**Hand-over after the visit**

The customer supplies handling modules to machine builders, who bolt them into battery assembly lines. They need a heavy-payload SCARA robot arm with four axes, about 400 a year.

**Work**
- Reach 1,200 mm, vertical stroke 400 mm, 20 kg rated and 60 kg at most. The largest battery module is 600 × 300 mm.
- With 20 kg: shoulder and elbow 200°/s, lift 600 mm/s, tool rotation 500°/s, each reached within half a second. With 60 kg, half the speed at shoulder and elbow will do.
- Ranges: shoulder ±120°, elbow ±130°, tool ±300°.
- Repeatability ±0.1 mm.
- A load must not drop when the power fails.

**Fitting in**
- Pedestals are 500 mm high with a 300 × 300 mm top and four M16 bolts on a 200 mm square. Anything higher than 20 mm above the top may overhang at the back.
- At most 1,250 mm high above the pedestal, and 120 kg, which is what their lifting gear takes.
- Tools clamp on a 25 mm h7 shank, at least 35 mm long.
- 230 V, 4.5 kW of motors. Controls stand in the customer's separate cabinet.
- Three air lines and twelve signal wires must be available on the outer arm. No hose or cable may hang outside the arm, because it would catch on the line.
- Indoors, 0 to 40 °C, IP54.
- The machine builders want to change any motor with the robot still on its pedestal.

**Money and means**
- Works cost aim: 14,000 euros without the cabinet.
- We mill, turn, grind, cut and bend sheet, weld, paint and assemble. Regular suppliers cover castings of every kind, forgings, extrusions, plastics, rubber, gears, heat treatment, plating, wiring and electronics.

---

**What 60 kg at 1.2 m asks for**

1. **Load cases.** The payload alone tilts the shoulder with 60 × 9.81 × 1.2 = 706 N m. With the links I estimate 1,310 N m at rest, 2,090 with the lift accelerating at 1 g, and 4,050 if the lift stalls at peak force. The axes stand upright, so bearings carry this and the motors only accelerate. Stretched out with 20 kg, the inertia about the shoulder is about 90 kg m², about the elbow 18, and the coupling between them 38. Reaching 200°/s in half a second takes 7 rad/s². With both axes starting together that is 7 × (90 + 38) = 900 N m at the shoulder and 7 × (38 + 18) = 390 at the elbow.

2. **Lift the tool, not the arm.** Sliding the whole arm up a column would move about 24 + 52 + 10 + 60 = 146 kg. A quill at the arm's end moves 70 kg. The quill wins, at the price of a tower on the outer arm.

**Two joints without hollow gears**

3. **Reducers.** Hollow-shaft reducers would let the cables through the middle but cost more. I take solid 81:1 cycloidal reducers, whose own bearings carry the arm, and lead the cables round them.
   - Shoulder: 6.4 N m × 81 × 0.8 = about 410 N m rated and 1,230 peak, against 900. Bearings: 2,150 N m, 4,300 momentary, against 2,090 and 4,050. Both margins are only a few per cent and must be tested.
   - Elbow: 190 N m rated and 570 peak, against 390. Bearings: 1,660 and 3,320 N m, against estimates of 950 and 1,930.
   - Twelve M10 bolts on a 52 mm radius hold the shoulder by friction: 12 × 25 kN × 0.15 × 0.052 m = 2,340 N m, against 1,230. Their heads would press on the casting with 25,000 / 106 = 236 MPa, so they and the elbow's need hardened 18 mm washers (157 MPa) in wider and deeper seats, which aren't in the model yet.

4. **Cables.** Power, signals, air and earth share one 24 mm braided sleeve. It rises in a post behind the column, crosses a bridge and drops along the shoulder axis. After the inner arm it drops along the elbow axis and returns up a bracket. Clipped at mid-range, it has about 0.48 m free at the shoulder: 135 / 0.48 = 280° per metre, against the cable's 360.

**A quill that carries sideways load**

5. **Lift.** A 25 × 20 ball screw stands beside the quill. A 750 W servo drives it through a 22:34 belt, so the motor adds no height. At 1 g the load needs 70 × 2 × 9.81 = 1,370 N; the drive gives 1,000 rated and 3,000 peak. The 3.2 N m brake holds 3.2 × 34/22 × 2π / 0.020 = 1,550 N against 690.

6. **Screw top.** An aluminium upright steadies it. Over 40 K the upright grows 553 × 12 × 10⁻⁶ × 40 = 0.27 mm more than the screw, so the top bearing slides in its seat.

7. **Tilt.** At 60 kg the controller holds shoulder and elbow to 58 % of their speed and a third of their acceleration, which limits the side pull to about 1,150 N. At full stroke the tip is 610 mm below the middle of the spline nuts: 1,150 × 0.61 = 700 N m. Two nuts in tandem take 1,100. I let the load's centre hang 0.2 m below the tip at most: the tilt is then 1,150 × 0.81 = 930 N m, and below the nuts the quill bends with 1,150 × 730 / 3,000 = 280 MPa. At the shank's shoulder it is 1,150 × 243 / 1,280 = 220 MPa, which the sharp corner drawn there about doubles: it needs a radius. Then the quill's fatigue life must be tested.

8. **Roll.** A motor riding on the carriage would add 7.8 kg to the lift, with its gearbox, and more moving cable. It lies in the arm instead and turns the spline through a 20:1 right-angle gearbox and a 22:34 belt. A 60 kg module has 60 × (0.6² + 0.3²) / 12 = 2.25 kg m² and needs 2.25 × 8.7 / 0.5 = 39 N m; 64 are available. At the 105 N m peak the belt sees about 2,650 N with preload, against 3,900.

**Stiff links at 400 a year**

9. **Castings.** Die-casting tools for links this long would not pay at 400 a year, and milling from solid wastes most of the block. Sand castings need only patterns and core boxes.
   - Base: A356-T6, 13 mm walls, with column and cable post in one piece. Cast iron with 9 mm walls is cheaper, but at 29 kg it would bring the robot to 132, 12 too many. The aluminium base weighs about 13 kg, and its column, a tube of about 108 mm radius whose wall grows inward, is (108⁴ − 95⁴) × 72 / ((108⁴ − 99⁴) × 110) = 89 % as stiff. Its foot and the ring under the reducer are no thicker than in iron and so a third softer, which the test of repeatability must cover. The post's two flanks also stay as in iron, 7 to 10 mm thick; they take only the shoulder's stops, at jogging speed. The pedestal's M16 bolts are tightened to 40 kN, against about 9 each from 4,050 N m of tilt: 80 kN would press their small washers into the aluminium with 220 MPa.
   - Inner arm: A356-T6, 8 mm walls, 190 mm deep at the shoulder and 109 at the elbow.
   - Tray of the outer arm: A356-T6, about 785 mm long below its rim. A 6 mm second floor closes it to a box against torsion.

10. **Hood.** It is over 500 mm deep and about 250 wide. A thermoformed sheet would thin badly in the tower, and laminating costs hours. I take injection-moulded ABS V0, 4 mm thick, and spread the tool over several years.

11. **Keeping dust out.** Flat covers sit on 4 mm foam squeezed to 2.8 mm by spacer rings. Lip seals close the turning joints.

12. **User connections.** Air and signals end on a plate with its own legs, so the hood lifts off without unplugging anything inside.

**How the pieces are made**

- Sand cast and milled: base, inner arm, tray, bridge, bracket, two cable caps.
- Turned: adapters, cable sleeves, nose, spindle, pulleys.
- Sawn or milled from stock: carriage, upright, top plate, zero blocks.
- Laser-cut, some bent: covers, drive plates, connector plates, legs.
- Die-cut: gaskets and flat buffers.
- Bought: servos, reducers, gearbox, ball screw, spline, bearings, belts, seals, connectors.

**Assembly and service**

1. Build the shoulder drive on the bench, lower it into the base and bolt it down.
2. Bolt the inner arm on from above, then fit the bridge.
3. Build the outer arm on a stand: elbow drive, spindle and nose, roll drive, lift, user plate with its wiring, hood. The harness hangs out of the tray's floor.
4. Lower it on the inner arm, bolt it from below and fit the bracket.
5. Draw the harness through bracket, inner arm, bridge and post, clip it at mid-range and close the covers.
6. Master all axes with zeroing gauges and setting pins.

With the hood off, the elbow and lift motors come out upward. Before the lift motor is loosened, the tool is unloaded and the lift let down on its bumpers with the brake button, because the motor takes its brake along. The roll drive lies under the user plate and follows once the plate's legs are unscrewed and set aside. The shoulder motor comes out through the base's 174 mm bottom opening.

**Check against the brief**

The model that follows lacks the ball screw's own brake with its sensor and higher hood, and the tool lines in the quill. Brake, tool lines, mass, cost, the changes named here and the customer's answers on pedestal and load hold up its release.

| Target | Verdict |
|---|---|
| Reach, stroke, payload | Met: 1,200 mm, 400 mm, 20 / 60 kg, with the load's centre at most 0.2 m below the tip, which the customer has to confirm; shoulder bearing and quill to be tested for life |
| Speeds with 20 kg | Lift and tool met: 750 mm/s, 690°/s. Shoulder and elbow met: 230 and 260°/s in mid-range. They slow over the last 68° and 36° toward each end, but 200°/s holds up to 135 − 68 × (200/230)² = 84° and 145 − 36 × (200/260)² = 124°, and a stop at ±120° or ±130° begins 200 × 0.5 / 2 = 50° earlier anyway |
| Half a second to speed | With 20 kg met by estimate, both axes starting together: 900 N m against 1,230 and 390 against 570. With 60 kg missed: a third of 1,230 / 128 = 9.6 rad/s² is 3.2, which takes 1.75 / 3.2 = 0.55 s to 100°/s; the controller must allow 3.5, with which the side pull is 60 × √(17.9² + 6.3²) = 1,140 N and so stays within 1,150 |
| Half speed with 60 kg | Met: 58 %; toward the ends both axes slow down here too, the shoulder to 100°/s at 135 − 68 × (100/230)² × (90 + 40 × 1.2²) / 90 = 114° |
| Ranges | Met: ±135°, ±145°, ±355° |
| Repeatability | To be tested |
| Load held without power | Met with a whole belt: 1,550 N against 690. Missed with a broken one, which would drop the load, since the brake sits on the motor: the ball screw needs its own spring-applied brake of 5 N m, 5 × 2π / 0.020 = 1,570 N, on its upper end under a higher hood. It must also close when a sensor on the screw sees it outrun the motor. The brake's seat, its wiring and the hood's shape have to be worked out |
| Pedestal | Met: foot 255 × 240 mm; the rear box overhangs from 28 mm up; the tip passes 117 mm below the mounting face |
| Height | Met: under 1,137 mm; the higher hood must stay under 1,250 |
| Mass | Not shown: about 116.4 kg so far. An iron base would make it 132; the aluminium one gives 132.12 − 28.96 + 13.23 = 116.4. The 3.6 kg left must do for the harness's lines, the tool's lines, the ball screw's own brake and the higher hood, whose masses have to be added up |
| Tool shank | Met: 25 mm, 43 long |
| Supply | Met: 230 V; 2 + 1 + 0.75 + 0.75 = 4.5 kW |
| Air and signals | Met as far as the user plate: three lines and 19 wires, inside the arm. Missed from there to the tool, where the machine builder's own lines run outside: they must go down the quill's 16 mm bore, of which three 6 mm hoses and a 6 mm cable fill 6 × (1 + √2) = 14.5 mm. Their loop above it and their twist by ±300° have to be worked out, with 1,250 − 1,137 = 113 mm left for the higher hood |
| 0 to 40 °C, IP54 | To be tested |
| Motor change in place | Missed for the shoulder, unless the pedestal is open underneath; met for the other three. Question to the customer: can the pedestal have a 210 mm hole in its top, for the 204 mm cover, and an open side? |
| Cost | Not costed. Solid reducers, sand castings and one servo type for lift and roll serve it; suppliers' prices and our hours have to be set against the 14,000 euros |

Trade-offs, and what stays open:
- The stops of shoulder and elbow take jogging speed only. A two-channel speed monitor must slow both axes near their ends.
- The lift's lower bumpers take 68 J against about 45. The 8 mm upper buffer is for slow contact, but nothing yet keeps a runaway lift slow there: the speed monitor must cover it too.
- With the elbow beyond about 130°, the shoulder near 120° and the lift low, the tie plate could reach the rear plugs or their cables. The controller keeps it out.
- The innermost line at the elbow bends to (52 − 7.6) / 6 = 7.4 diameters; its cable is rated for 7.5, so the bend of the harness's middle must grow from 52 to 7.5 × 6 + 7.6 = 53 mm. Its life is to be tested.
- The hood has sharp inside corners, which may crack under knocks: they must get a radius of about 2 mm, half the wall, before the tool is cut.
- At full stroke the side pull of 1,150 N bends the quill by about 1,150 × 530³ / (3 × 205,000 × 48,000) = 6 mm if it acts at the tip, and more if it acts lower, so a heavy load needs time to settle.
- Bridge and bracket each sit on two round dowels, and some sets will need fitting by hand until one of each pair becomes a flattened pin.

design.py (build123d, millimetres) builds the pieces and their assembly, and ends with product, the parts list, where each made piece names the folder of its shop programs. Its other words: bodies: what moves as one, the first standing still; joins: how the copies of a body hold; joints: a tree, each at 0 in the pose drawn; stops: copies that meet at the end of a range; couples: gears, screws, belts and cables; cables: drawn only; order: each copy with the way it comes from, and how far; show: about six seconds of the product at work; stands: false if it is held, hung or bolted down; mounted: what a wall, door or bench holds; carries: the load of its use; yearly: how many are made in a year; spec: the ratings, loads, sizes and flows of such a product; drives: what moves each axis; tools: tool points with their payload; unit: two parts of one bought reducer or screw; tolerances: datums, sizes and fits that matter, by piece. Part 1 of 5:

FILE: design.py
"""Four-axis SCARA robot: 1200 reach, 400 stroke, 20 kg rated and 60 kg at most, all cables inside."""

from functools import cache
from math import acos, atan2, ceil, cos, degrees, dist, hypot, pi, radians, sin, sqrt, tan
from typing import NamedTuple

from build123d import *

# Each casting has its origin on its own axis at floor level, x toward the tool; a name ending in _Z is a height above the floor.

# ---- Axes
INNER_LINK = 600
OUTER_LINK = 600
SHOULDER_POSE = 40
SHOULDER_SWING, ELBOW_SWING, ROLL_SWING = 135, 145, 355
STROKE, HEADROOM, OVERTRAVEL = 400, 1, 2  # the controller keeps the lift from -STROKE to HEADROOM; its buffers stand OVERTRAVEL beyond

# ---- Shop sizes
PITCH = {3: 0.5, 4: 0.7, 5: 0.8, 6: 1, 8: 1.25, 10: 1.5, 12: 1, 16: 1}  # M12 and M16 are the fine threads of fittings and sockets
CLEARANCE = {3: 3.4, 4: 4.5, 5: 5.5, 6: 6.6, 8: 9, 10: 11}
COUNTERBORE = {4: 8, 5: 10, 6: 11, 8: 15}
DRAFT = tan(radians(1.5))
CAST_STOCK, CAST_R = 3, 3
LEAD_IN, DRILL_POINT = 0.5, 0.3
SLIP, WIDE_SLIP = 0.04, 0.1  # comes off every spigot; more, where its seat is milled round
PRESS = 0.02  # comes off a bore that is a press fit
DOWEL_POSITION = 0.01  # the zone of a dowel hole, where two lie close together
ROD_SLIP = 0.03  # the rods are ground g6, less their chrome
CAP_GAP = 0.3  # a bearing cap stands off its seat, so that it presses on the rings
KEY_W, KEY_PROUD = 6, 2.5  # DIN 6885 key for shafts of 17 to 22

# ---- Base
FOOT_FRONT, FOOT_BACK, FOOT_HALF, FOOT_H, FOOT_CORNER = 120, 135, 120, 28, 8
RELIEF_HALF, RELIEF_H = 58, 6
FLOOR_BOLTS, SPOT_FACE = 200, (29, 1)  # square of four M16, with ISO 7092 washers
COLUMN_R, COLUMN_TAPER = 112.5, 0.042
BOX_BACK, BOX_LEAN = 262, 0.08  # the folded outer arm passes 4 mm behind the bridge
BOX_HALF, BOX_TAPER = 56, 0.026
BASE_WALL = 13  # of A356, nearly as stiff as 9 of iron
BASE_TOP_Z, SILL_Z, BASE_RING_Z = 252, 251, 212
POST_TOP_Z, POST_FLANGE = 433, 22
POST_PROW, POST_FLANK = 150, 43  # the post's prow stands so far behind the axis; its flanks open by this angle
POST_WAY_X, POST_WAY_D = -200, 36
POST_PAD, POST_PAD_X, POST_PAD_Z = (64, 44), -196, 262  # carries the harness's clip and the earth screw
POST_CLIP_Z, POST_EARTH = 274, (19, -14)
BASE_OPENING_D, BASE_COVER_D, BASE_COVER_Z = 174, 204, 13
PANEL_Z, PANEL_W, PANEL_H, PANEL_T = 171, 90, 264, 3
PANEL_OPENING, PANEL_FRAME = (62, 238), 16
PANEL_AIR, PANEL_POWER, PANEL_EARTH = [(-20, 15), (0, 15), (20, 15)], (0, -97), (18, 70)
PANEL_CIRCUITS, PANEL_ENCODER = {"elbow": (-10, -11), "lift": (-15, -37), "roll": (15, -37), "user": (15, -63), "data": (-15, -63)}, (15, -11)
LIFTING_BOSS_Z, LIFTING_BOSS_Y = 224, 107.5
BUFFER_Z, BUFFER_ALONG, BUFFER_W, BUFFER_H, BUFFER_T = 410, 46, 54, 46, 4
GREASE_PORT_Z = 243
TICK_L, TICK_DEPTH = 11, 1.2  # zero marks on both sides of the seam between column and arm

# ---- Cable bridge and cap
BRIDGE_UNDER_Z, BRIDGE_FLOOR_Z, BRIDGE_TOP_Z = 456, 470, 492
BRIDGE_WALL = 12
BRIDGE_BOSS = (66, 26, 100)  # length, height, reach
BRIDGE_FLAT_X = 92
BRIDGE_CLIP_X = -140
CAP_SCREWS = [(69, 52), (-24, 83), (-124, 62), (-212, 41)]

# ---- Inner arm
ARM_SHOULDER_R, ARM_ELBOW_R = 108, 99
ARM_WAIST = (470, 74, 250)  # x, half width, radius
ARM_TOP_Z, ARM_CREASE_Z, ARM_TOP_INSET = 451, 398, 12.5
ARM_SEAT_Z = 454
ARM_DEEP_Z, ARM_SHALLOW_Z, ARM_RISE = 261, 342, (137, 395)
ARM_SHOULDER_Z, ARM_ELBOW_Z = 254, 334
ARM_DRAFT = 0.031
ARM_WALL = 8
SHOULDER_WEB, ELBOW_WEB = 20, 16
ARM_OPENING_D = 126
ARM_COVER = (190, 120, 4)  # length, width, thickness
ARM_FRAME, ARM_HATCH_R = 15, 40  # the arm's torsion flows round the hatch's corners
HUB_SOLID_X = 45  # behind this the shoulder's hub is one with the arm's wall
ARM_PADS = (149, 325)
ARM_NOTCHES = (109, 478)
ARM_PLUG_Z, ARM_PLUG_ANGLE, ELBOW_PLUG_Z = 355, 120, 433
ARM_PAD, ARM_PAD_AT, ARM_PAD_Z = (26, 66), (260, 0), 431  # hangs from the roof, over the hatch, for the harness's clip and the earth screw
STOP_AT, STOP_Z, STOP_D, STOP_H, STOP_SEAT_D = (401, 54), 340, 18, 14, 26
STOP_SUNK, STOP_FLOOR = 4, 5.5  # the casting takes a stop's side load, its screw only holds it
DOWEL_SLOT, DOWEL_SLOT_DEPTH = (10, 6 + SLIP), 9  # lies along the radius: a reducer's pilot centres the arm, and its dowel only clocks it

# ---- Elbow bracket
BRACKET_UNDER_Z, BRACKET_PLATE_Z, BRACKET_TOP_Z = 318, 332, 456
BRACKET_R, BRACKET_HALF, BRACKET_TOP_HALF, BRACKET_FRONT, BRACKET_LEAN = 95.5, 46, 51, 234, 6
BRACKET_PROW, BRACKET_FLANK = 162, 39
BRACKET_WAY_X, BRACKET_WAY_D, BRACKET_MOUTH = 210, 36, 4
BRACKET_SCREW, BRACKET_BOLTS, BRACKET_DOWELS = (184, 0), [(222, 29), (222, -29)], [(231, 42), (231, -42)]
BRACKET_CLIP_X, BRACKET_PAD = 135, (82, 114)
COVER_SCREWS = [(-66, 56), (30, 85), (131, 64), (227, 42)]

# ---- Tray and hood, in plan: rear face, two side arcs that meet at the widest place, front face
PLAN_REAR, PLAN_REAR_CORNER = -100, (-92, 77)
PLAN_WIDEST, PLAN_REAR_R, PLAN_FRONT_R = (208, 126), 940, 2460
PLAN_FRONT, PLAN_FRONT_CORNER = 686, (664, 83)
PLAN_CORNER_R = 20
TRAY_UNDER_Z, TRAY_LIP_Z, TRAY_TOP_Z = 457, 562, 575
TRAY_FOOT_INSET, RIM_PROUD = 4, 6
TRAY_WALL, TRAY_FLOOR = 7, 8
TRAY_PAD_Z, TRAY_POST_Z, TRAY_PEDESTAL_Z = 500, 510, 517
PEDESTAL_SOLID_X = 20  # behind this the elbow's pedestal is one with the tray's wall
# A second floor closes the tray to a box, from the elbow's pedestal to the quill's bearings: its top as (x, z), and its core holes as (x, diameter)
UPPER_FLOOR, UPPER_FLOOR_T = [(40, 504), (400, 504), (428, 496), (575, 496)], 6
UPPER_FLOOR_HOLES = [(135, 36), (BRACKET_WAY_X - 6, 46), (272, 36), (385, 36)]
FLOOR_BOSS_Z, FEED_RIB_W = 493, 14  # the upper floor's bosses, and the ribs that feed them, hang down to this height
TRAY_FLAT_X = -94
TRAY_PANEL, TRAY_PANEL_X, TRAY_PANEL_Z = (72, 184), 433, 455.5  # a low panel on the underside
FLUTE_Z, FLUTE_W = 536, 11
FLUTES = [(-79, 74, 125), (47, 106.5, 100), (208, 120.5, 90), (364, 115.5, 86), (514, 101.5, 83), (664, 65, 25)]  # x, y, way it opens
NOSE_BOSS_D, NOSE_Z = 130, 444
NOSE_STEPS = ((97, 25), (82, 47))  # diameter, depth under the boss
NOSE_FLANGE, NOSE_SPIGOT, NOSE_PCD = (120, 9), 3, 109  # sunk into the boss
HOOD_RIM_Z, HOOD_WALL_Z, HOOD_LAND = 589, 596, 3  # the gate is cut off an upright land at the rim's foot
HOOD_WALL, HOOD_DRAFT, HOOD_ROUND = 4, 0.039, 4
RAIL_T, RAIL_PROUD, RAIL_INSIDE, RAIL_ENDS, RAIL_FROM_Y = 8, 2.4, 11.5, (-87, 673), 54
HOOD_PINS = [(286, 119.5), (286, -119.5)]  # locate the hood at its middle, so that it grows freely toward both ends
DECK_Z, DECK_FALL = 797, 0.08  # over the elbow axis
TOWER_FOOT, TOWER_PEAK, TOWER_BROW = (384, 18), (431, 1137, 45), (669, 1061, 78)
# The broad bevel of each side: its corners on the top (x, y, z, radius) and on the side
HOOD_BEVEL = [((95, 122, 797, 0), (105, 151, 740, 0)), ((185, 95, 782, 30), (197, 124, 724, 30)), ((385, 82, 766, 18), (412, 117, 706, 14)),
              ((431, 60, 1137, 45), (455, 96, 1070, 16)), ((663, 41, 1063, 76), (588, 80, 1026, 26)), ((680, 41, 683, 6), (598, 91, 691, 6))]
# A point on each run of edges that is rounded: deck, both borders of the bevel, ledge; and on the channel's lip
HOOD_ROUNDS, CHANNEL_LIP = [(-78, 0, 803), (280, 88, 775), (670, 42, 850), (300, 118, 721), (594, 86, 850), (-93, 0, 685)], [(550, 39, 1098)]
LEDGE_Z, LEDGE_FALL = 676, 12
CHANNEL_DEPTH, CHANNEL_REAR_DEPTH, CHANNEL_END_Z = 17, 10, 923
CHANNEL_MOUTH, CHANNEL_FLOOR = (24, 0.125), (14, 0.11)  # half width at the front, and how it widens rearward
RIB_H, RIBS = 3, 5
PAD_H = 15
PAD_FOOT = [(5, 58), (141, 92), (290, 50)]
PAD_TOP = [(50, 59), (141, 66), (246, 43)]
PAD_WINDOW = [(76, 45), (141, 50), (223, 31)]
PAD_SCREWS = [(69, 51), (141, 56.5), (230, 35)]
USER_PLATE, USER_PLATE_T = [(63, 56), (141, 62), (237, 40)], 5
USER_AIR = [(183, -28), (183, 0), (183, 28)]
USER_LAMP, USER_SOCKET, USER_BUTTON, USER_DSUB = (107, -25), (145, -25), (108, 18), (145, 18)
USER_EARTH, USER_SLEEVE = (230, 0), (4.3, 6, 5)  # the plate's screws clamp steel sleeves, not the hood
LEG_ENDS, LEG_T, LEG_SCREWS_X = (75, 131), 3, (86, 120)
LEG_Y, LEG_TOP_Y, LEG_FOOT_Y = 64, (46, 52), (84, 75)  # outer face; edge and screws of each flange

# ---- Quill and lift
QUILL_D, QUILL_SEAT_D, QUILL_BORE = 32, 30, 16
STUB_D, TIP_Z, STUB_PROUD = 25, 283, 2  # the stub's shoulder stands proud of the tie plate, so that a tool's hub runs clear of it
TIE_Z, TIE_T, TIE_LIP, TIE_R, TIE_ROD_R = 328, 20, 1, 42, 23
# The tie plate's bearing takes side load only: it slides and tilts in its seat as the quill bends, and an O-ring centres it and keeps it from creeping
TIE_FLOAT, TIE_PLAY, TIE_CORD, TIE_GROOVE = 1.5, 0.15, 1.5, (49.5, 2)  # room under the lip, play in the seat; the groove's diameter and width
COLLAR_D, COLLAR_H = 41, 12
ROD_D, RODS = 16, [(533, 52), (533, -52)]
ROD_FOOT_Z, ROD_TOP_Z = 340, 1000
SCREW_X, SCREW_D, SCREW_LEAD, SCREW_SEAT_D, SCREW_END_Z = 512, 25, 20, 20, 465
CARRIAGE_Z, CARRIAGE_H, CARRIAGE_R, CARRIAGE_LIP = 990, 40, 38, 10
UPRIGHT_X, UPRIGHT_SECTION, TOP_PLATE_Z, TOP_PLATE_T = 452, (25, 50), 1053, 12
TIE_BEARING, QUILL_BEARING = (30, 47, 9), (30, 55, 13)  # 6906, 7006
SCREW_BEARING, TOP_BEARING = (20, 42, 12), (15, 32, 9)  # 7004, 6002
SCREW_BEARING_Z = 474
SPLINE_NUT, SPLINE_KEY = (49, 80), (4, 1.5, 25)  # diameter and length; the key's width, stand and length
SPLINE_RING, SPLINE_RING_GAP = (44.7, 50.7, 0.8), 8  # bore, outside, thickness of the retaining ring that keeps the nuts in the spindle
SPLINE_GROOVE_W, SPINDLE_RIM = 0.9, 2  # the ring's groove, and how far the spindle stands over the nuts
TRACK_D, TRACK_PCD = 4.4, 34.6  # the spline's four ball tracks
SPINDLE_BEARING, SPINDLE_LOCKNUT = (60, 95, 18), (80, 11, 73)  # 7012; KM12
SPINDLE_Z, SPINDLE_LIP, SPINDLE_SHOULDER = 398, (40, 15), (68, 6)
SPINDLE_KEY = (4, 1.5, 28)  # low DIN 6885 key: height, stand, length
SETTING_PIN_Z, LIFT_PIN_D, ROLL_PIN_D = 1010, 6, 3  # setting pins master the lift and the roll
BALL_NUT_D, BALL_NUT_FLANGE, BALL_NUT_PCD = 47, (74, 12), 60
BALL_NUT_GRIP = 5.5
BUSHING_D, BUSHING_FLANGE, BUSHING_SINK, BUSHING_PCD, BUSHING_L = 28, (48, 6), (7.5, 4.1), 38, 37  # LMF16UU
LIFT_BUFFER = (76, 48, 8)
BUMPERS, BUMPER, BUMPER_STUD, BUMPER_POST_D = [(488, 71), (488, -71)], (30, 30), 20, 28  # the lift's lower stop; diameter and height
BELT_PITCH, BELT_BACK, PITCH_LINE = 8, 2.2, 0.69  # HTD 8M
SMALL_TEETH, LARGE_TEETH, PULLEY_W, PULLEY_FLANGE = 22, 34, 23, (62, 2)
ROLL_PULLEY_W = 34
LIFT_BELT, ROLL_BELT = (480, 20), (880, 30)  # length, width
LIFT_PLATE_Z, ROLL_PLATE_Z = 575, 552
MOTOR_PLATE, MOTOR_PLATE_SLOTS = (100, 166, 8), (32, 68)
TENSION_BLOCK, TENSION_X, TENSION_SCREWS, JACK_Z, JACK_L = (12, 30, 13), 8, 9.5, 7, 35
GEARHEAD_RATIO, GEARHEAD_D, GEARHEAD_PILOT, GEARHEAD_PCD = 20, 90, (68, 5), 80
GEARHEAD_INPUT, GEARHEAD_SHAFT, GEARHEAD_COLLAR = (-70, 0, 122), (22, 48, 32), (30, 12)  # the shaft's diameter, reach and key
BOARD_X, BOARD, BOARD_HOLES, BOARD_CORNER_R = 140, (70, 100, 1.6), (30, 45), 3

# ---- Pieces that the joints share
SLEEVE_FLANGE, SLEEVE_TUBE, SLEEVE_BORE, SLEEVE_PCD = (152, 8), (70, 18), 56, 139
SLEEVE_SEAL, INPUT_SEAL, ELBOW_SEAL, NOSE_SEAL, ROD_WIPER = (70, 85, 8), (35, 50, 7), (130, 150, 10), (60, 70, 7), (16, 24, 5)
QUILL_WIPER, SPLINE_SEAL, LIP_GRIP = (32, 54, 5), (32, 42, 5), 0.3  # their lips have the spline's section
SHOULDER_FACE_RING, ELBOW_FACE_RING, FACE_CORD, FACE_GROOVE = 68, 88, 2, (3, 1.5)  # O-rings on the reducers' output faces
SHAFT_D, SHAFT_COLLAR = 19, (24, 9)
CLIP_W, CLIP_T, CLIP_BAND = 15, 2, 3  # DIN 3016-1; the band with its rubber
ZERO_BLOCK_W, ZERO_BLOCK_H, ZERO_TAPER, ZERO_SCREWS, ZERO_SINK, GAUGE_IN = 30, 13, 25, 9.5, 20, 10
SHOULDER_BLOCK_L, ELBOW_BLOCK_L, GAUGE_Z = 26, 38, 466  # both gauges reach their notch with 3.5 mm of stroke
GASKET_T, FOAM_STOP = 4, (4.3, 7, 2.8)  # closed-cell foam, and the spacer rings that its screws clamp
USER_GASKET_T, USER_GASKET_FITTED, FOAM_GRIP = 1.5, 1, 0.4  # a gasket's holes are smaller by FOAM_GRIP, and keep their rings
COVER_T, WASHER_T, INSERT_D = 2, 3, 5
LINE_D, EARTH_D, LINE_RING = 6, 4, 7.6  # the harness: eight lines in a ring round a ninth
BRAID_D, BRAID_T = 24, 1.4
SHOULDER_BEND, ELBOW_BEND, POST_BEND, FIXED_BEND = 70, 52, 50, 30  # of the harness's middle
ELBOW_RUN_Z, ELBOW_RISE = 385.5, 25  # it passes under the elbow's bolts, and rises at this angle in the bracket's cover
STAND, STAND_L, STAND_X = (30, 4), 28, 219  # a steel angle in the tray, for the harness's last clip
STAND_CLIP_H, STAND_SCREWS = 21, [(-8, 19), (8, 19)]
FLOOR_CLIP_AT, LEG_CLIP_AT = (272, 78), (125, 690)  # (x, y) on the upper floor, (x, z) on each leg


class Clip(NamedTuple):
    """A rubber-lined P-clip: its bore when shut, and how far its screw stands from the bore's middle."""
    bore: float
    hole: float

    @property
    def rise(self):
        return self.bore / 2 + CLIP_BAND


class Groove(NamedTuple):
    """The groove of an HTD 8M pulley, to ISO 13050."""
    depth: float
    half_flat: float
    root_r: float
    flank: float
    tip_r: float


class Servo(NamedTuple):
    frame: float
    pilot: float
    pcd: float
    screw: int
    flange: float
    shaft: float
    stator: float
    brake: float
    encoder: float
    leads: bool = False  # flying leads from glands, in place of sockets


class Reducer(NamedTuple):
    motor: Servo
    ratio: int
    pilot: float
    flange_d: float
    flange: float
    pcd: float
    body_d: float
    length: float
    output_d: float
    output_pcd: float
    output_screws: int
    adapter_d: float
    adapter_flange: float
    adapter: float
    motor_turn: float


class Plug(NamedTuple):
    """A screw plug with a hexagon socket, and an O-ring in the cone under its head."""
    thread: int
    pitch: float
    length: float
    head: float
    high: float
    socket: float


class Lid(NamedTuple):
    """A cast lid over the cable way: round about the axis, with a tail that slopes and is bevelled on both sides."""
    r: float
    tail: float
    half: float
    height: float
    slope_from: float
    tail_height: float
    bevel_from: float
    bevel_full: float


CABLE_CLIP, LEAD_CLIP = Clip(23, 21), Clip(12, 16)
GROOVES = {SMALL_TEETH: Groove(3.29, 0.11, 2.675, 11.3, 0.874), LARGE_TEETH: Groove(3.61, 0, 2.629, 7, 1.024)}
SHOULDER_SERVO = Servo(100, 95, 115, 8, 10, 55, 125, 0, 30, True)
ELBOW_SERVO = Servo(80, 70, 90, 5, 8, 33.5, 100, 0, 28)
BRAKED_SERVO = Servo(80, 70, 90, 5, 8, 33.5, 80, 34, 26)
SHOULDER_GEAR = Reducer(SHOULDER_SERVO, 81, 146, 189, 22, 174, 160, 68, 130, 104, 12, 148, 17, 38, 180)
ELBOW_GEAR = Reducer(ELBOW_SERVO, 81, 120, 160, 16, 146, 130, 60, 100, 68, 8, 120, 12, 32, -22.5)
PILOT_H, OUTPUT_PROUD = 6, 8
ELBOW_CASE_Z = 483
SMALL_PLUG, LARGE_PLUG = Plug(10, 1, 6, 14, 3, 5), Plug(18, 1.5, 12, 23, 4, 8)
SHOULDER_CAP = Lid(80, 220, 29, 55, 115, 20, 22, 58)
BRACKET_COVER = Lid(77, 232, 34, 55, 134, 15, 12, 47)
LID_WALL, LID_FLANGE, LID_BEVEL, LID_BLEND = 4.5, 4, 16, 2
KNOCK_OUT, KNOCK_OUT_GROOVE, KNOCK_OUT_BRIDGE = (64, 44), 5, 8

# ---- Sizes that follow from these
SHOULDER_OUTPUT_Z = BASE_TOP_Z + SHOULDER_GEAR.length
ELBOW_OUTPUT_Z = ELBOW_CASE_Z - ELBOW_GEAR.length
PULLEY_H = PULLEY_W + PULLEY_FLANGE[1]
LIFT_PULLEY_Z = LIFT_PLATE_Z + MOTOR_PLATE[2] - SHAFT_COLLAR[1] - PULLEY_H
ROLL_PULLEY_Z = ROLL_PLATE_Z + MOTOR_PLATE[2] - GEARHEAD_COLLAR[1] - WASHER_T - ROLL_PULLEY_W
SPINDLE_BEARING_Z = NOSE_Z + NOSE_FLANGE[1] + NOSE_SPIGOT
SPLINE_NUT_Z = SPINDLE_Z + SPINDLE_LIP[1]
SPLINE_TOP_Z = SPLINE_NUT_Z + 2 * SPLINE_NUT[1]
BUMPER_Z = CARRIAGE_Z - STROKE - OVERTRAVEL - BUMPER[1]
CARRIAGE_TOP_Z = CARRIAGE_Z + CARRIAGE_H
QUILL_BEARING_Z = CARRIAGE_Z + CARRIAGE_LIP
TIE_BEARING_Z = TIE_Z + TIE_T - TIE_LIP - TIE_FLOAT - TIE_BEARING[2]
TIE_RING_Z = TIE_BEARING_Z + TIE_BEARING[2] / 2
ARM_COVER_SUNK, HOOD_Z = ARM_COVER[2] + FOAM_STOP[2], TRAY_TOP_Z + FOAM_STOP[2]
ARM_SLOPE = degrees(atan2(ARM_SHALLOW_Z - ARM_DEEP_Z, ARM_RISE[1] - ARM_RISE[0]))
ON_TOP = (Align.CENTER, Align.CENTER, Align.MIN)
BELOW = (Align.CENTER, Align.CENTER, Align.MAX)
FLIP = Rot(180, 0, 0)


def pitch_r(teeth):
    return teeth * BELT_PITCH / (2 * pi)


def tip_r(teeth):
    return round(pitch_r(teeth) - PITCH_LINE, 2)


def belt_span(length):
    """The distance between the two pulleys that a stock belt gives."""
    large, small = pitch_r(LARGE_TEETH), pitch_r(SMALL_TEETH)
    free = length - pi * (large + small)
    return round((free + sqrt(free ** 2 - 8 * (large - small) ** 2)) / 4, 1)


LIFT_MOTOR_X = SCREW_X - belt_span(LIFT_BELT[0])
ROLL_MOTOR_X = OUTER_LINK - belt_span(ROLL_BELT[0])


# ---- Patterns, outlines and holes
def circle_of(count, pcd, first=0.0, about=(0, 0)):
    return [(about[0] + pcd / 2 * cos(radians(first + 360 * k / count)), about[1] + pcd / 2 * sin(radians(first + 360 * k / count))) for k in range(count)]


def both_sides(points):
    """The points on the right, then their mirror images back along the left."""
    return [(x, -y, *rest) for x, y, *rest in points] + list(points)[::-1]


def corners_of(x, y, about=(0, 0)):
    return [(about[0] + i * x, about[1] + j * y) for i, j in ((1, 1), (-1, 1), (-1, -1), (1, -1))]


def from_above(points, z, frame=Location()):
    return [frame * Pos(x, y, z) for x, y in points]


def from_below(points, z, frame=Location()):
    return [frame * Pos(x, y, z) * FLIP for x, y in points]


def facing(x, y, z, angle):
    """A place on an upright wall, its z pointing outward at this angle in plan and its y up."""
    return Pos(x, y, z) * Rot(0, 0, angle + 90) * Rot(90, 0, 0)


def lifted(places, height):
    return [place * Pos(0, 0, height) for place in places]


class Holes(NamedTuple):
    """Like holes. kind: drill, tap, ream, sink (flat floor), pocket (milled round) or bore (H7). Each place is a mouth, its z pointing out of the metal."""
    name: str
    kind: str
    d: float
    depth: float
    places: list
    through: bool = False
    pointed: bool = False
    fine: float = 0

    @property
    def pitch(self):
        return self.fine or PITCH[self.d]

    @property
    def tap_drill(self):
        return round(self.d - self.pitch, 1)


def plug_holes(name, plug, places, depth, through=False):
    """A conical seat that sinks a screw plug's head, and its thread."""
    return [Holes(f"seat of {name}", "drill", plug.head + 1, plug.high, places, pointed=True), Holes(name, "tap", plug.thread, depth, lifted(places, -plug.high), through, fine=plug.pitch)]


def cut_holes(*groups):
    for holes in groups:
        with Locations(*holes.places):
            Cylinder(holes.d / 2, holes.depth + holes.through, align=BELOW, mode=Mode.SUBTRACT)
            if holes.kind == "tap" and not holes.through:
                Cylinder(holes.tap_drill / 2, holes.depth + 2 * holes.pitch, align=BELOW, mode=Mode.SUBTRACT)
            if holes.pointed:
                with Locations((0, 0, -holes.depth)):
                    Cone(0, holes.d / 2, DRILL_POINT * holes.d, align=BELOW, mode=Mode.SUBTRACT)
            if holes.kind in ("bore", "ream"):
                Cone(holes.d / 2 - LEAD_IN, holes.d / 2 + LEAD_IN, 2 * LEAD_IN, align=BELOW, mode=Mode.SUBTRACT)


def level(z):
    return Plane.XY.offset(z)


def outline(corners, plane=Plane.XY):
    """A flat outline through corners (x, y) or (x, y, radius)."""
    area = sum(a[0] * b[1] - b[0] * a[1] for a, b in zip(corners, [*corners[1:], corners[0]]))
    with BuildSketch(plane) as sketch:
        Polygon(*[corner[:2] for corner in (corners if area > 0 else corners[::-1])], align=None)
        for x, y, *radius in corners:
            if radius and radius[0]:
                fillet(sketch.vertices().sort_by_distance((x, y, 0))[0], radius[0])
    return sketch.sketch


def oblong(length, width, radius, plane=Plane.XY, about=(0, 0)):
    return outline([(x, y, radius) for x, y in corners_of(length / 2, width / 2, about)], plane)


def wrapped(circles, plane=Plane.XY):
    """The outline of a band drawn round circles (x, y, r), which are given anticlockwise."""
    ways = [atan2(b[1] - a[1], b[0] - a[0]) - acos((a[2] - b[2]) / dist(a[:2], b[:2])) for a, b in zip(circles, [*circles[1:], circles[0]])]
    rim = lambda c, way: (c[0] + c[2] * cos(way), c[1] + c[2] * sin(way))
    with BuildSketch(plane) as sketch:
        with BuildLine():
            for k, circle in enumerate(circles):
                sweep = (ways[k] - ways[k - 1]) % (2 * pi)
                ThreePointArc(rim(circle, ways[k - 1]), rim(circle, ways[k] - sweep / 2), rim(circle, ways[k]))
                Line(rim(circle, ways[k]), rim(circles[(k + 1) % len(circles)], ways[k]))
        make_face()
    return sketch.sketch


def keyhole(r, tail, half, z, corner=8):
    """Round about the axis, with a tapering tail that ends square at x = tail."""
    way = 1 if tail > 0 else -1
    x, y = tail - way * corner, way * (half - 0.8 * corner)
    return wrapped([(0, 0, r), (x, -y, corner), (x, y, corner)], level(z))


def moved_in(corners, by):
    """Corners (x, y, radius) of an anticlockwise outline, each side moved inward."""
    result = []
    for before, (x, y, radius), after in zip([corners[-1], *corners], corners, [*corners[1:], corners[0]]):
        a, b = Vector(x - before[0], y - before[1]).normalized(), Vector(after[0] - x, after[1] - y).normalized()
        shift = Vector(-a.Y - b.Y, a.X + b.X) * (by / (1 + a.dot(b)))
        result.append((x + shift.X, y + shift.Y, radius and max(radius - (by if a.cross(b).Z > 0 else -by), 1)))
    return result


def boss(x, y, d, foot_z, top_z, mode=Mode.ADD):
    """A drafted boss, or a cored hole, of diameter d at top_z; it hangs if top_z lies under foot_z."""
    height = abs(top_z - foot_z)
    with Locations(Pos(x, y, foot_z) * (Location() if top_z > foot_z else FLIP)):
        Cone(d / 2 + DRAFT * height, d / 2, height, align=ON_TOP, mode=mode)


def disc(d, z0, z1, mode=Mode.ADD, at=(0, 0)):
    with Locations((*at, min(z0, z1))):
        Cylinder(d / 2, abs(z1 - z0), align=ON_TOP, mode=mode)


def backing(places, d, start, end):
    """Keeps metal round slanting or level holes, by taking it out of a casting's hollow."""
    with Locations(*lifted(places, -start)):
        Cylinder(d / 2, end - start, align=BELOW, mode=Mode.SUBTRACT)


def ticks(r, z, lean, way):
    """V-shaped zero marks in both sides of a round wall, from the height z up (way 1) or down (-1) and out of its end."""
    for side in (1, -1):
        place = facing(0, side * r, z, side * 90) * Rot(-lean, 0, 0) * Rot(-90 * way, 0, 0)
        extrude(outline([(0, way * TICK_DEPTH), (-2 * TICK_DEPTH, -way * TICK_DEPTH), (2 * TICK_DEPTH, -way * TICK_DEPTH)], Plane(place)), TICK_L + 2 * CAST_STOCK, mode=Mode.SUBTRACT)


def turned(section, mode=Mode.ADD):
    """Revolves a section of (diameter, z) or (diameter, z, chamfer) about z."""
    revolve(outline([(d / 2, z) for d, z in chamfered(section)], Plane.XZ), Axis.Z, mode=mode)


def chamfered(section):
    points = []
    for before, (d, z, *size), after in zip([section[-1], *section], section, [*section[1:], section[0]]):
        for other in (before, after) if size else ():
            share = size[0] / hypot((other[0] - d) / 2, other[1] - z)
            points.append((d + (other[0] - d) * share, z + (other[1] - z) * share))
        points += [] if size else [(d, z)]
    return points


def flat_edges(part, z):
    return [edge for edge in part.edges() if abs(edge.bounding_box().min.Z - z) < 0.01 and abs(edge.bounding_box().max.Z - z) < 0.01]


def edges_near(part, points):
    return [part.edges().sort_by_distance(point)[0] for point in dict.fromkeys(both_sides(points))]


# ---- Base
def hull_sizes(z):
    rise = z - FOOT_H
    return COLUMN_R - COLUMN_TAPER * rise, BOX_BACK - BOX_LEAN * rise, BOX_HALF - BOX_TAPER * rise


def hull(z, inset=0.0, like=None):
    """Column and rear box in plan; post and bridge carry the same outline on."""
    r, back, half = hull_sizes(like or z)
    return keyhole(r - inset, inset - back, half - 1.2 * inset, z)


def window_plan(prow, flank, z, way=-1):
    """All that lies before a post's two flanks, between which the link swings."""
    reach = 140
    behind = prow + reach / tan(radians(flank))
    return outline([(way * prow, 0, 16), (way * behind, reach), (-way * reach, reach), (-way * reach, -reach), (way * behind, -reach)], level(z))


def window(prow, flank, z0, z1, way=-1, radius=12):
    """The room before a post, rounded where it meets the sill at z0 and drafted toward z1."""
    with BuildPart() as room:
        extrude(window_plan(prow, flank, z0, way), abs(z1 - z0), dir=(0, 0, 1 if z1 > z0 else -1), taper=-1.1)
        fillet([edge for edge in flat_edges(room, z0) if way * edge.center().X > prow - 1 and abs(edge.center().Y) < 130], radius)
    return room.part


def scallop(inset=0.0):
    """Room for a spanner over a rear floor bolt."""
    with BuildPart() as room:
        loft([outline([(-122 - inset, y - inset, 6), (-74 + inset, y + 15 - inset, 6), (-74 + inset, 130), (-122 - inset, 130)], level(z))
              for z, y in ((FOOT_H, 72), (200, 82))], ruled=True)
        mirror(about=Plane.XZ)
    return room.part


def foot_plan(z):
    inset, cut = DRAFT * (FOOT_H - z), FOOT_CORNER
    front, back, half = FOOT_FRONT - inset, inset - FOOT_BACK, FOOT_HALF - inset
    return outline(both_sides([(back, half - cut), (back + cut, half), (front - cut, half), (front + CAST_STOCK, half - cut - CAST_STOCK)]), level(z))


def flank_place(side):
    """The middle of a stop pad on one flank of the post."""
    lean, angle = 1.1, radians(POST_FLANK)
    back = POST_PROW + tan(radians(lean)) * (BUFFER_Z - SILL_Z) / sin(angle)
    return facing(-back - BUFFER_ALONG * cos(angle), side * BUFFER_ALONG * sin(angle), BUFFER_Z, side * (90 - POST_FLANK)) * Rot(-lean, 0, 0)


PANEL_LEAN = degrees(atan2(BOX_LEAN, 1))
PANEL = facing(-hull_sizes(PANEL_Z)[1], 0, PANEL_Z, 180) * Rot(-PANEL_LEAN, 0, 0) * Pos(0, 0, 1)
PANEL_SCREWS = [(i * 38, j * 41.5) for i in (-1, 1) for j in (-3, -1, 1, 3)]
POST_SCREWS = [(-172, 0), (-217, 29), (-217, -29)]
POST_DOWELS = [(POST_WAY_X, 29), (POST_WAY_X, -29)]
POST_PAD_FACE = facing(POST_PAD_X, 0, POST_PAD_Z, 180)


def case_bolts(gear):
    """Of sixteen holes in a reducer's case, four hold it to its adapter and twelve to the casting."""
    holes = circle_of(16, gear.pcd, 11.25)
    return holes[::4], [hole for k, hole in enumerate(holes) if k % 4]


def adapter_dowel(gear):
    """Clocks an adapter, and with it its grease way and its motor's leads."""
    return [(2 - gear.pcd / 2, 0)]


BASE_SEAT_Z = BASE_TOP_Z - SHOULDER_GEAR.adapter_flange
BASE_FLOOR_HOLES = Holes("floor bolts", "drill", 18, FOOT_H, from_below(corners_of(FLOOR_BOLTS / 2, FLOOR_BOLTS / 2), 0), True)
BASE_SPOT_FACES = Holes("seats of the floor bolts", "sink", *SPOT_FACE, from_above(corners_of(FLOOR_BOLTS / 2, FLOOR_BOLTS / 2), FOOT_H))
BASE_FLOOR_DOWELS = Holes("floor dowels", "ream", 10, FOOT_H, from_below([(-122, 108), (-122, -108)], 0), True)
BASE_COVER_SEAT = Holes("cover recess", "pocket", BASE_COVER_D + 2, BASE_COVER_Z, from_below([(0, 0)], 0))
BASE_COVER_SCREWS = circle_of(6, 190)
BASE_COVER_TAPS = Holes("cover screws", "tap", 4, 10, from_below(BASE_COVER_SCREWS, BASE_COVER_Z))
BASE_ADAPTER_SEAT = Holes("adapter seat", "bore", SHOULDER_GEAR.flange_d, SHOULDER_GEAR.adapter_flange, from_above([(0, 0)], BASE_TOP_Z))
BASE_MOTOR_WAY = Holes("motor way", "pocket", SHOULDER_GEAR.adapter_d + 2, BASE_SEAT_Z - BASE_RING_Z, from_above([(0, 0)], BASE_SEAT_Z), True)
BASE_CASE_TAPS = Holes("reducer bolts", "tap", 8, BASE_SEAT_Z - BASE_RING_Z, from_above(case_bolts(SHOULDER_GEAR)[1], BASE_SEAT_Z), True)
BASE_ADAPTER_DOWEL = Holes("adapter dowel", "ream", 6, 9, from_above(adapter_dowel(SHOULDER_GEAR), BASE_SEAT_Z))
BASE_POST_TAPS = Holes("bridge screws", "tap", 8, 14, from_above(POST_SCREWS, POST_TOP_Z))
BASE_POST_DOWELS = Holes("bridge dowels", "ream", 6, 9, from_above(POST_DOWELS, POST_TOP_Z))
BASE_PANEL_TAPS = Holes("panel screws", "tap", 4, 9, from_above(PANEL_SCREWS, 0, PANEL))
BASE_CLIP_TAP = Holes("clip screw", "tap", 5, 10, from_above([(CABLE_CLIP.hole, POST_CLIP_Z - POST_PAD_Z)], 0, POST_PAD_FACE))
BASE_EARTH_TAP = Holes("earth screw", "tap", 5, 11, from_above([POST_EARTH], 0, POST_PAD_FACE))
BASE_LIFTING_TAPS = Holes("lifting screws", "tap", 8, 11, [facing(x, side * LIFTING_BOSS_Y, LIFTING_BOSS_Z, side * 90) for x in (-26, 26) for side in (-1, 1)])
# The plug only covers the way to a nipple in the adapter; no grease touches the base
BASE_PLUG = plug_holes("way to the grease nipple", SMALL_PLUG, [facing(104, 0, GREASE_PORT_Z, 0)], 7, True)
BASE_HOLES = [BASE_FLOOR_HOLES, BASE_SPOT_FACES, BASE_FLOOR_DOWELS, BASE_COVER_SEAT, BASE_COVER_TAPS, BASE_ADAPTER_SEAT, BASE_MOTOR_WAY, BASE_CASE_TAPS,
              BASE_ADAPTER_DOWEL, BASE_POST_TAPS, BASE_POST_DOWELS, BASE_PANEL_TAPS, BASE_CLIP_TAP, BASE_EARTH_TAP, BASE_LIFTING_TAPS, *BASE_PLUG]


def base_skin(stock=0.0):
    with BuildPart() as base:
        # Column, rear box and post
        loft([hull(FOOT_H), hull(POST_TOP_Z + stock)], ruled=True)
        add(window(POST_PROW, POST_FLANK, SILL_Z, POST_TOP_Z + 10), mode=Mode.SUBTRACT)
        boss(0, 0, 2 * hull_sizes(BASE_TOP_Z + stock)[0] - 0.6, SILL_Z - 1, BASE_TOP_Z + stock)
        add(scallop(), mode=Mode.SUBTRACT)
        ticks(hull_sizes(BASE_TOP_Z - TICK_L)[0], BASE_TOP_Z - TICK_L, degrees(atan2(COLUMN_TAPER, 1)), 1)
        # Foot on four pads
        loft([foot_plan(-stock), foot_plan(FOOT_H)], ruled=True)
        fillet([edge for edge in flat_edges(base, FOOT_H) if edge.geom_type != GeomType.LINE and edge.center().X > 0 and edge.length > 300], CAST_R)
        for plane in (Plane.XZ, Plane.YZ):
            extrude(outline(both_sides([(RELIEF_H, RELIEF_HALF - 2, 4), (-10, RELIEF_HALF + 3)]), Plane((0, 0, 0), (0, 0, 1), plane.z_dir)), 140, both=True, mode=Mode.SUBTRACT)
        # Bosses for the lifting gear, and the pad for the connector plate, which stays as cast
        for side in (1, -1):
            with BuildSketch(Plane(facing(0, side * LIFTING_BOSS_Y, LIFTING_BOSS_Z, side * 90))):
                SlotOverall(78, 25)
            extrude(amount=-14)
        extrude(oblong(PANEL_W, PANEL_H, 6, Plane(PANEL)), -5)
    return base.part

def base_room(prints=0.0):
    """The hollow of the base and its four openings, which reach so far beyond the casting."""
    with BuildPart() as post:
        # The post's wall thins upward, to clear the cable way
        loft([hull(SILL_Z - 20, BASE_WALL + 1), hull(POST_TOP_Z - POST_FLANGE, BASE_WALL - 1)], ruled=True)
        extrude(window_plan(POST_PROW + 15, POST_FLANK, SILL_Z - 30), 200, mode=Mode.SUBTRACT)
    with BuildPart() as room:
        loft([hull(FOOT_H + BASE_WALL, BASE_WALL), hull(SILL_Z - BASE_WALL, BASE_WALL)], ruled=True)
        fillet(flat_edges(room, FOOT_H + BASE_WALL), CAST_R)
        add(scallop(BASE_WALL), mode=Mode.SUBTRACT)
        disc(2 * hull_sizes(BASE_TOP_Z)[0], BASE_RING_Z, BASE_TOP_Z, Mode.SUBTRACT)
        add(post.part)
        extrude(oblong(*POST_PAD, 4, Plane(POST_PAD_FACE)), -28, mode=Mode.SUBTRACT)
        extrude(oblong(PANEL_W + 4, PANEL_H + 4, 8, Plane(PANEL)), -PANEL_FRAME, mode=Mode.SUBTRACT)
        boss(0, 0, BASE_OPENING_D - 2 * DRAFT * prints, FOOT_H + BASE_WALL + 1, -1 - prints)
        boss(0, 0, SHOULDER_GEAR.adapter_d - 2 * CAST_STOCK - 2 * DRAFT * prints, BASE_RING_Z - 1, BASE_TOP_Z + 1 + prints)
        boss(POST_WAY_X, 0, POST_WAY_D - 2 * DRAFT * prints, POST_TOP_Z - POST_FLANGE - 1, POST_TOP_Z + 1 + prints)
        extrude(oblong(*PANEL_OPENING, 8, Plane(PANEL).offset(1 + prints)), -prints - PANEL_FRAME - 2)
    return room.part


def make_base():
    with BuildPart() as base:
        add(base_skin())
        add(base_room(), mode=Mode.SUBTRACT)
        # The foot's front is a reference edge
        with Locations((FOOT_FRONT, 0, 0)):
            Box(10, 2 * FOOT_HALF, 2 * FOOT_H + 2, align=(Align.MIN, Align.CENTER, Align.CENTER), mode=Mode.SUBTRACT)
        cut_holes(*BASE_HOLES)
    return base.part


# ---- Cable bridge, and the two lids over the cable way; bridge, bracket and lids are bedded on flange sealant
def seal_seat(places):
    """A seat for the seal that runs on a cable sleeve, and the sleeve's way through the floor under it."""
    return [Holes("seal seat", "bore", SLEEVE_SEAL[1], SLEEVE_SEAL[2], places),
            Holes("sleeve way", "pocket", SLEEVE_TUBE[0] + 2, 6, lifted(places, -SLEEVE_SEAL[2]), True)]


def block_screws(place):
    return from_above([(-ZERO_SCREWS, 0), (ZERO_SCREWS, 0)], 0, place)


SHOULDER_BLOCK = facing(BRIDGE_FLAT_X, 0, GAUGE_Z, 0)
BRIDGE_SEAL = seal_seat(from_above([(0, 0)], BRIDGE_FLOOR_Z))
BRIDGE_SCREW_SEATS = Holes("post screw seats", "sink", COUNTERBORE[8], 9 + BRIDGE_TOP_Z - BRIDGE_FLOOR_Z, from_above(POST_SCREWS, BRIDGE_TOP_Z))
BRIDGE_SCREW_HOLES = Holes("post screws", "drill", CLEARANCE[8], BRIDGE_FLOOR_Z - 9 - POST_TOP_Z, from_below(POST_SCREWS, POST_TOP_Z), True)
BRIDGE_DOWELS = Holes("dowels", "ream", 6, 9, from_below(POST_DOWELS, POST_TOP_Z))
BRIDGE_CAP_TAPS = Holes("cap screws", "tap", 4, 10, from_above(both_sides(CAP_SCREWS), BRIDGE_TOP_Z))
BRIDGE_CLIP = (BRIDGE_CLIP_X, CABLE_CLIP.hole)
BRIDGE_CLIP_TAP = Holes("clip screw", "tap", 5, 10, from_above([BRIDGE_CLIP], BRIDGE_TOP_Z))
BRIDGE_BLOCK_TAPS = Holes("zero block screws", "tap", 4, 10, block_screws(SHOULDER_BLOCK))
BRIDGE_BOSS_Z = BRIDGE_UNDER_Z + 1 + BRIDGE_BOSS[1] / 2
BRIDGE_SIDE_TAPS = Holes("accessory screws", "tap", 6, 9, [facing(x, side * BRIDGE_BOSS[2], BRIDGE_BOSS_Z, side * 90) for x in (-21, 21) for side in (-1, 1)])
BRIDGE_HOLES = [*BRIDGE_SEAL, BRIDGE_SCREW_SEATS, BRIDGE_SCREW_HOLES, BRIDGE_DOWELS, BRIDGE_CAP_TAPS, BRIDGE_CLIP_TAP, BRIDGE_BLOCK_TAPS, BRIDGE_SIDE_TAPS]
BLOCK_FLAT_H = 10  # the flat under a zero block ends so far over the block's screws


def bridge_casting(stock=0.0):
    """The joint with the post lies on the upper line of the stop pads"""
    flare = DRAFT * (BRIDGE_UNDER_Z - POST_TOP_Z)
    prow = POST_PROW + tan(radians(1.1)) * (POST_TOP_Z - SILL_Z - (BRIDGE_UNDER_Z - POST_TOP_Z)) / sin(radians(POST_FLANK))
    with BuildPart() as bridge:
        loft([hull(POST_TOP_Z - stock, DRAFT * stock, POST_TOP_Z), hull(BRIDGE_UNDER_Z, -flare, POST_TOP_Z)], ruled=True)
        add(window(prow, POST_FLANK, BRIDGE_UNDER_Z + 0.01, POST_TOP_Z - 10), mode=Mode.SUBTRACT)
        loft([hull(BRIDGE_UNDER_Z, -flare, POST_TOP_Z), hull(BRIDGE_TOP_Z + stock, 1.2 + stock * 1.6 / 36 - 0.2, POST_TOP_Z)], ruled=True)
        # Accessory bosses
        for side in (1, -1):
            extrude(oblong(*BRIDGE_BOSS[:2], 11, Plane(facing(0, side * BRIDGE_BOSS[2], BRIDGE_BOSS_Z, side * 90))), -18)
        # Trough for the harness, with a pad for the seal and a boss for a clip
        loft([hull(BRIDGE_FLOOR_Z - 2, BRIDGE_WALL + 3, POST_TOP_Z), hull(BRIDGE_TOP_Z + 6, BRIDGE_WALL + 1.5, POST_TOP_Z)], ruled=True, mode=Mode.SUBTRACT)
        fillet(flat_edges(bridge, BRIDGE_FLOOR_Z - 2), CAST_R)
        boss(0, 0, SLEEVE_SEAL[1] + 14, BRIDGE_FLOOR_Z - 3, BRIDGE_FLOOR_Z + stock)
        boss(*BRIDGE_CLIP, CLIP_W, BRIDGE_FLOOR_Z - 3, BRIDGE_TOP_Z + stock)
        boss(0, 0, SLEEVE_TUBE[0] - 5, BRIDGE_FLOOR_Z + 6, BRIDGE_UNDER_Z - 1, Mode.SUBTRACT)
        boss(POST_WAY_X, 0, POST_WAY_D, BRIDGE_TOP_Z + 6, BRIDGE_UNDER_Z, Mode.SUBTRACT)
        boss(POST_WAY_X, 0, POST_WAY_D, POST_TOP_Z - 6, BRIDGE_UNDER_Z, Mode.SUBTRACT)
    return bridge.part


def make_cable_bridge():
    with BuildPart() as bridge:
        add(bridge_casting())
        with Locations((BRIDGE_FLAT_X, 0, GAUGE_Z + BLOCK_FLAT_H)):
            Box(10, 80, 30, align=(Align.MIN, Align.CENTER, Align.MAX), mode=Mode.SUBTRACT)
        cut_holes(*BRIDGE_HOLES)
    return bridge.part


def lid_body(lid, wall=0.0):
    top, lean = lid.height - wall, 0.03
    fall = (lid.height - lid.tail_height) / (lid.tail - lid.slope_from)
    taper = atan2(lid.half, -lid.tail) - acos(lid.r / hypot(lid.tail, lid.half)) - pi / 2
    side = lambda x: (lid.r + x * sin(taper)) / cos(taper) - lean * lid.height
    with BuildPart() as body:
        loft([keyhole(lid.r - wall - lean * z, wall + lean * z - lid.tail, lid.half - wall - lean * z, z, 7 - wall) for z in (-6 if wall else 1, top)], ruled=True)
        fillet(flat_edges(body, top), 2.2 if wall else CAST_R)
        drop = wall * hypot(1, fall)
        extrude(outline([(30 - lid.slope_from, lid.height + 30 * fall - drop), (-lid.tail - 10, lid.tail_height - 10 * fall - drop), (-lid.tail - 10, 90), (30 - lid.slope_from, 90)], Plane.XZ),
                120, both=True, mode=Mode.SUBTRACT)
        for way in (1, -1):
            sections = []
            for x, bevel in ((-lid.bevel_from, -2), (-lid.bevel_full, LID_BEVEL), (-lid.tail - 5, LID_BEVEL)):
                y, bevel = side(x), bevel + 1.4 * wall
                sections.append(outline([(way * (y - bevel - 8), lid.height + 8), (way * (y + 8), lid.height - bevel - 8), (way * (y + 8), lid.height + 8)], Plane.YZ.offset(x)))
            loft(sections, ruled=True, mode=Mode.SUBTRACT)
    return body.part


def blend_dome(skin):
    """Rounds the corner between a lid's dome and its flange."""
    flange = skin.faces().filter_by(lambda face: abs(face.bounding_box().min.Z - LID_FLANGE) < 0.01 and face.bounding_box().size.Z < 0.01)[0]
    fillet(flange.inner_wires()[0].edges(), LID_BLEND)


def cap_skin(stock=0.0):
    with BuildPart() as cap:
        loft([hull(z, 1.5 + 0.05 * z, POST_TOP_Z) for z in (-stock, LID_FLANGE)], ruled=True)
        add(lid_body(SHOULDER_CAP))
        blend_dome(cap)
    return cap.part


CAP_HOLES = Holes("cap screws", "drill", CLEARANCE[4], LID_FLANGE, from_below(both_sides(CAP_SCREWS), 0), True)
COVER_HOLES = Holes("cover screws", "drill", CLEARANCE[4], LID_FLANGE, from_below(both_sides([(-x, y) for x, y in COVER_SCREWS]), 0), True)


def make_shoulder_cap():
    with BuildPart() as cap:
        add(cap_skin())
        add(lid_body(SHOULDER_CAP, LID_WALL), mode=Mode.SUBTRACT)
        cut_holes(CAP_HOLES)
    return cap.part


def knock_out_groove(face):
    """An oval groove in the cover's sloping front, broken by three bridges."""
    length, width = KNOCK_OUT
    with BuildPart() as groove:
        for inset, way, mode in ((0, 1, Mode.ADD), (KNOCK_OUT_GROOVE, -1, Mode.SUBTRACT)):
            loft([oblong(length + 2 * (way * z - inset), width + 2 * (way * z - inset), 20 + way * z - inset, face.offset(z)) for z in (-1, 1)], ruled=True, mode=mode)
        for angle in (60, 180, 300):
            spoke = Plane(face.location * Rot(0, 0, angle) * Plane.YZ.location)
            extrude(outline([(side * (KNOCK_OUT_BRIDGE / 2 - z), z) for side, z in ((-1, -2), (1, -2), (1, 2), (-1, 2))], spoke), length, mode=Mode.SUBTRACT)
    return groove.part


def cover_skin(stock=0.0):
    lid = BRACKET_COVER
    slope = degrees(atan2(lid.height - lid.tail_height, lid.tail - lid.slope_from))
    badge = Plane(Pos(-(lid.tail + lid.slope_from) / 2, 0, (lid.height + lid.tail_height) / 2) * Rot(0, -slope, 0))
    with BuildPart() as cover:
        loft([keyhole(BRACKET_R - 0.05 * z, 0.05 * z - BRACKET_FRONT, BRACKET_HALF - 0.05 * z, z, 3) for z in (-stock, LID_FLANGE)], ruled=True)
        add(lid_body(lid))
        blend_dome(cover)
        add(knock_out_groove(badge), mode=Mode.SUBTRACT)
    return cover.part


def make_bracket_cover():
    with BuildPart() as cover:
        add(cover_skin())
        add(lid_body(BRACKET_COVER, LID_WALL), mode=Mode.SUBTRACT)
        cut_holes(COVER_HOLES)
    return cover.part


# ---- Inner arm
def arm_plan(z, wall=0.0):
    inset = wall + (ARM_TOP_INSET * (z - ARM_CREASE_Z) / (ARM_TOP_Z - ARM_CREASE_Z) if z > ARM_CREASE_Z else ARM_DRAFT * (ARM_CREASE_Z - z))
    x, y, radius = ARM_WAIST
    shoulder, elbow, y = ARM_SHOULDER_R - inset, ARM_ELBOW_R - inset, y - inset
    a = atan2(y, x) + acos(shoulder / hypot(x, y))
    b = atan2(y, x - INNER_LINK) - acos(elbow / hypot(x - INNER_LINK, y))
    rear, front = (shoulder * cos(a), shoulder * sin(a)), (INNER_LINK + elbow * cos(b), elbow * sin(b))
    right = lambda point: (point[0], -point[1])
    with BuildSketch(level(z)) as plan:
        with BuildLine():
            ThreePointArc(rear, (-shoulder, 0), right(rear))
            FilletPolyline(right(rear), (x, -y), right(front), radius=radius + inset)
            ThreePointArc(right(front), (INNER_LINK + elbow, 0), front)
            FilletPolyline(front, (x, y), rear, radius=radius + inset)
        make_face()
    return plan.sketch


def arm_belly(wall=0.0):
    """All that lies under the arm's rising underside."""
    deep, shallow, shift = ARM_DEEP_Z + wall, ARM_SHALLOW_Z + wall, wall * tan(radians(ARM_SLOPE / 2))
    return outline([(-130, deep), (-130, 200), (730, 200), (730, shallow), (ARM_RISE[1] - shift, shallow, 100 + wall), (ARM_RISE[0] - shift, deep, 150 - wall)], Plane.XZ)


ARM_HATCH = Pos(sum(ARM_RISE) / 2, 0, (ARM_DEEP_Z + ARM_SHALLOW_Z) / 2) * Rot(0, -ARM_SLOPE, 0) * FLIP
ARM_COVER_SCREWS = both_sides([(x, (ARM_COVER[1] - ARM_FRAME) / 2) for x in (-84, -28, 28, 84)])
ELBOW = (INNER_LINK, 0)
SLEEVE_SCREWS = circle_of(6, SLEEVE_PCD, 30)
SHOULDER_HEAD_Z, ELBOW_HEAD_Z = SHOULDER_OUTPUT_Z + SHOULDER_WEB, ELBOW_OUTPUT_Z - ELBOW_WEB


def output_bolts(gear, about=(0, 0)):
    return circle_of(gear.output_screws, gear.output_pcd, 180 / gear.output_screws, about)


def output_dowel(gear, x=0):
    return [(x + gear.output_pcd / 2, 0)]


ARM_SLEEVE_SEATS = Holes("sleeve seats", "bore", *SLEEVE_FLANGE, from_above([(0, 0)], ARM_SEAT_Z) + from_below([ELBOW], ARM_ELBOW_Z))
ARM_SLEEVE_TAPS = Holes("sleeve screws", "tap", 5, 11, [seat * Pos(x, y, -SLEEVE_FLANGE[1]) for seat in ARM_SLEEVE_SEATS.places for x, y in SLEEVE_SCREWS])
ARM_STOP_SEATS = Holes("stop seats", "sink", STOP_D, STOP_SUNK, from_below(both_sides([STOP_AT]), STOP_Z))
ARM_STOP_TAPS = Holes("stop screws", "tap", 8, 17, lifted(ARM_STOP_SEATS.places, -STOP_SUNK))
ARM_COVER_TAPS = Holes("cover screws", "tap", 4, 8, from_above(ARM_COVER_SCREWS, -ARM_COVER_SUNK, ARM_HATCH))
# Old grease leaves the shoulder's reducer through its output's middle, a chamber over that and either large plug; the elbow's through its sealed pocket and the small plug
ARM_SHOULDER_PLUGS = plug_holes("shoulder grease outlets", LARGE_PLUG, [Rot(0, 0, side * ARM_PLUG_ANGLE) * facing(107, 0, ARM_PLUG_Z, 0) for side in (1, -1)], 14.5)
ARM_GREASE_CHAMBER = Holes("grease chamber", "pocket", 54, 7, from_below([(0, 0)], SHOULDER_OUTPUT_Z))
ARM_SHOULDER_WAYS = Holes("shoulder grease ways", "drill", 7, 88, [place * Pos(0, 0, -9) * Rot(-22.5, 0, 0) * Pos(0, 0, 8) for place in ARM_SHOULDER_PLUGS[0].places], pointed=True)
ARM_ELBOW_PLUG = plug_holes("elbow grease outlet", SMALL_PLUG, [facing(INNER_LINK + 91, 0, ELBOW_PLUG_Z, 0) * Rot(-13, 0, 0)], 8)
ARM_ELBOW_WAY = Holes("elbow grease way", "drill", 4, 15, lifted(ARM_ELBOW_PLUG[1].places, -8), pointed=True)
ARM_SEAL_SEAT = Holes("elbow seal seat", "bore", *ELBOW_SEAL[1:], from_above([ELBOW], ARM_SEAT_Z))
ARM_SHOULDER_BOLTS = Holes("shoulder bolts", "drill", CLEARANCE[10], SHOULDER_WEB, from_below(output_bolts(SHOULDER_GEAR), SHOULDER_OUTPUT_Z), True)
ARM_ELBOW_BOLTS = Holes("elbow bolts", "drill", CLEARANCE[10], ELBOW_WEB, from_above(output_bolts(ELBOW_GEAR, ELBOW), ELBOW_OUTPUT_Z), True)
ARM_DOWEL_SLOTS = from_below(output_dowel(SHOULDER_GEAR), SHOULDER_OUTPUT_Z) + from_above(output_dowel(ELBOW_GEAR, INNER_LINK), ELBOW_OUTPUT_Z)
FLANGE_ROOM_H, OUTPUT_PILOT_H = 32, 5
ARM_ROOMS = [Holes("room for the shoulder flange", "pocket", SHOULDER_GEAR.flange_d + 4, FLANGE_ROOM_H, from_below([(0, 0)], ARM_SHOULDER_Z)),
             Holes("room for the shoulder reducer", "pocket", SHOULDER_GEAR.body_d + 6, SHOULDER_OUTPUT_Z - OUTPUT_PILOT_H - ARM_SHOULDER_Z - FLANGE_ROOM_H,
                   from_below([(0, 0)], ARM_SHOULDER_Z + FLANGE_ROOM_H)),
             Holes("room for the elbow reducer", "pocket", ELBOW_GEAR.body_d + 5, ARM_SEAT_Z - ELBOW_OUTPUT_Z - OUTPUT_PILOT_H, from_above([ELBOW], ARM_SEAT_Z))]
ARM_PILOTS = [Holes("shoulder pilot", "bore", SHOULDER_GEAR.output_d, OUTPUT_PILOT_H, from_below([(0, 0)], SHOULDER_OUTPUT_Z - OUTPUT_PILOT_H)),
              Holes("elbow pilot", "bore", ELBOW_GEAR.output_d, OUTPUT_PILOT_H, from_above([ELBOW], ELBOW_OUTPUT_Z + OUTPUT_PILOT_H))]
ARM_CLIP_TAP = Holes("clip screw", "tap", 5, 10, from_below([(ARM_PAD_AT[0], CABLE_CLIP.hole)], ARM_PAD_Z))
ARM_EARTH_TAP = Holes("earth screw", "tap", 5, 11, from_below([(ARM_PAD_AT[0], -CABLE_CLIP.hole - 2)], ARM_PAD_Z))
ARM_SCREW_HOLES = [Holes("bolt seats", "sink", 18, 6, from_above(output_bolts(SHOULDER_GEAR), SHOULDER_HEAD_Z + 6) + from_below(output_bolts(ELBOW_GEAR, ELBOW), ELBOW_HEAD_Z - 6)),
                   Holes("accessory screws", "tap", 8, 12, from_above([(x, 0) for x in ARM_PADS], ARM_SEAT_Z)),
                   ARM_SHOULDER_BOLTS, ARM_ELBOW_BOLTS, ARM_SLEEVE_TAPS, ARM_STOP_SEATS, ARM_STOP_TAPS]
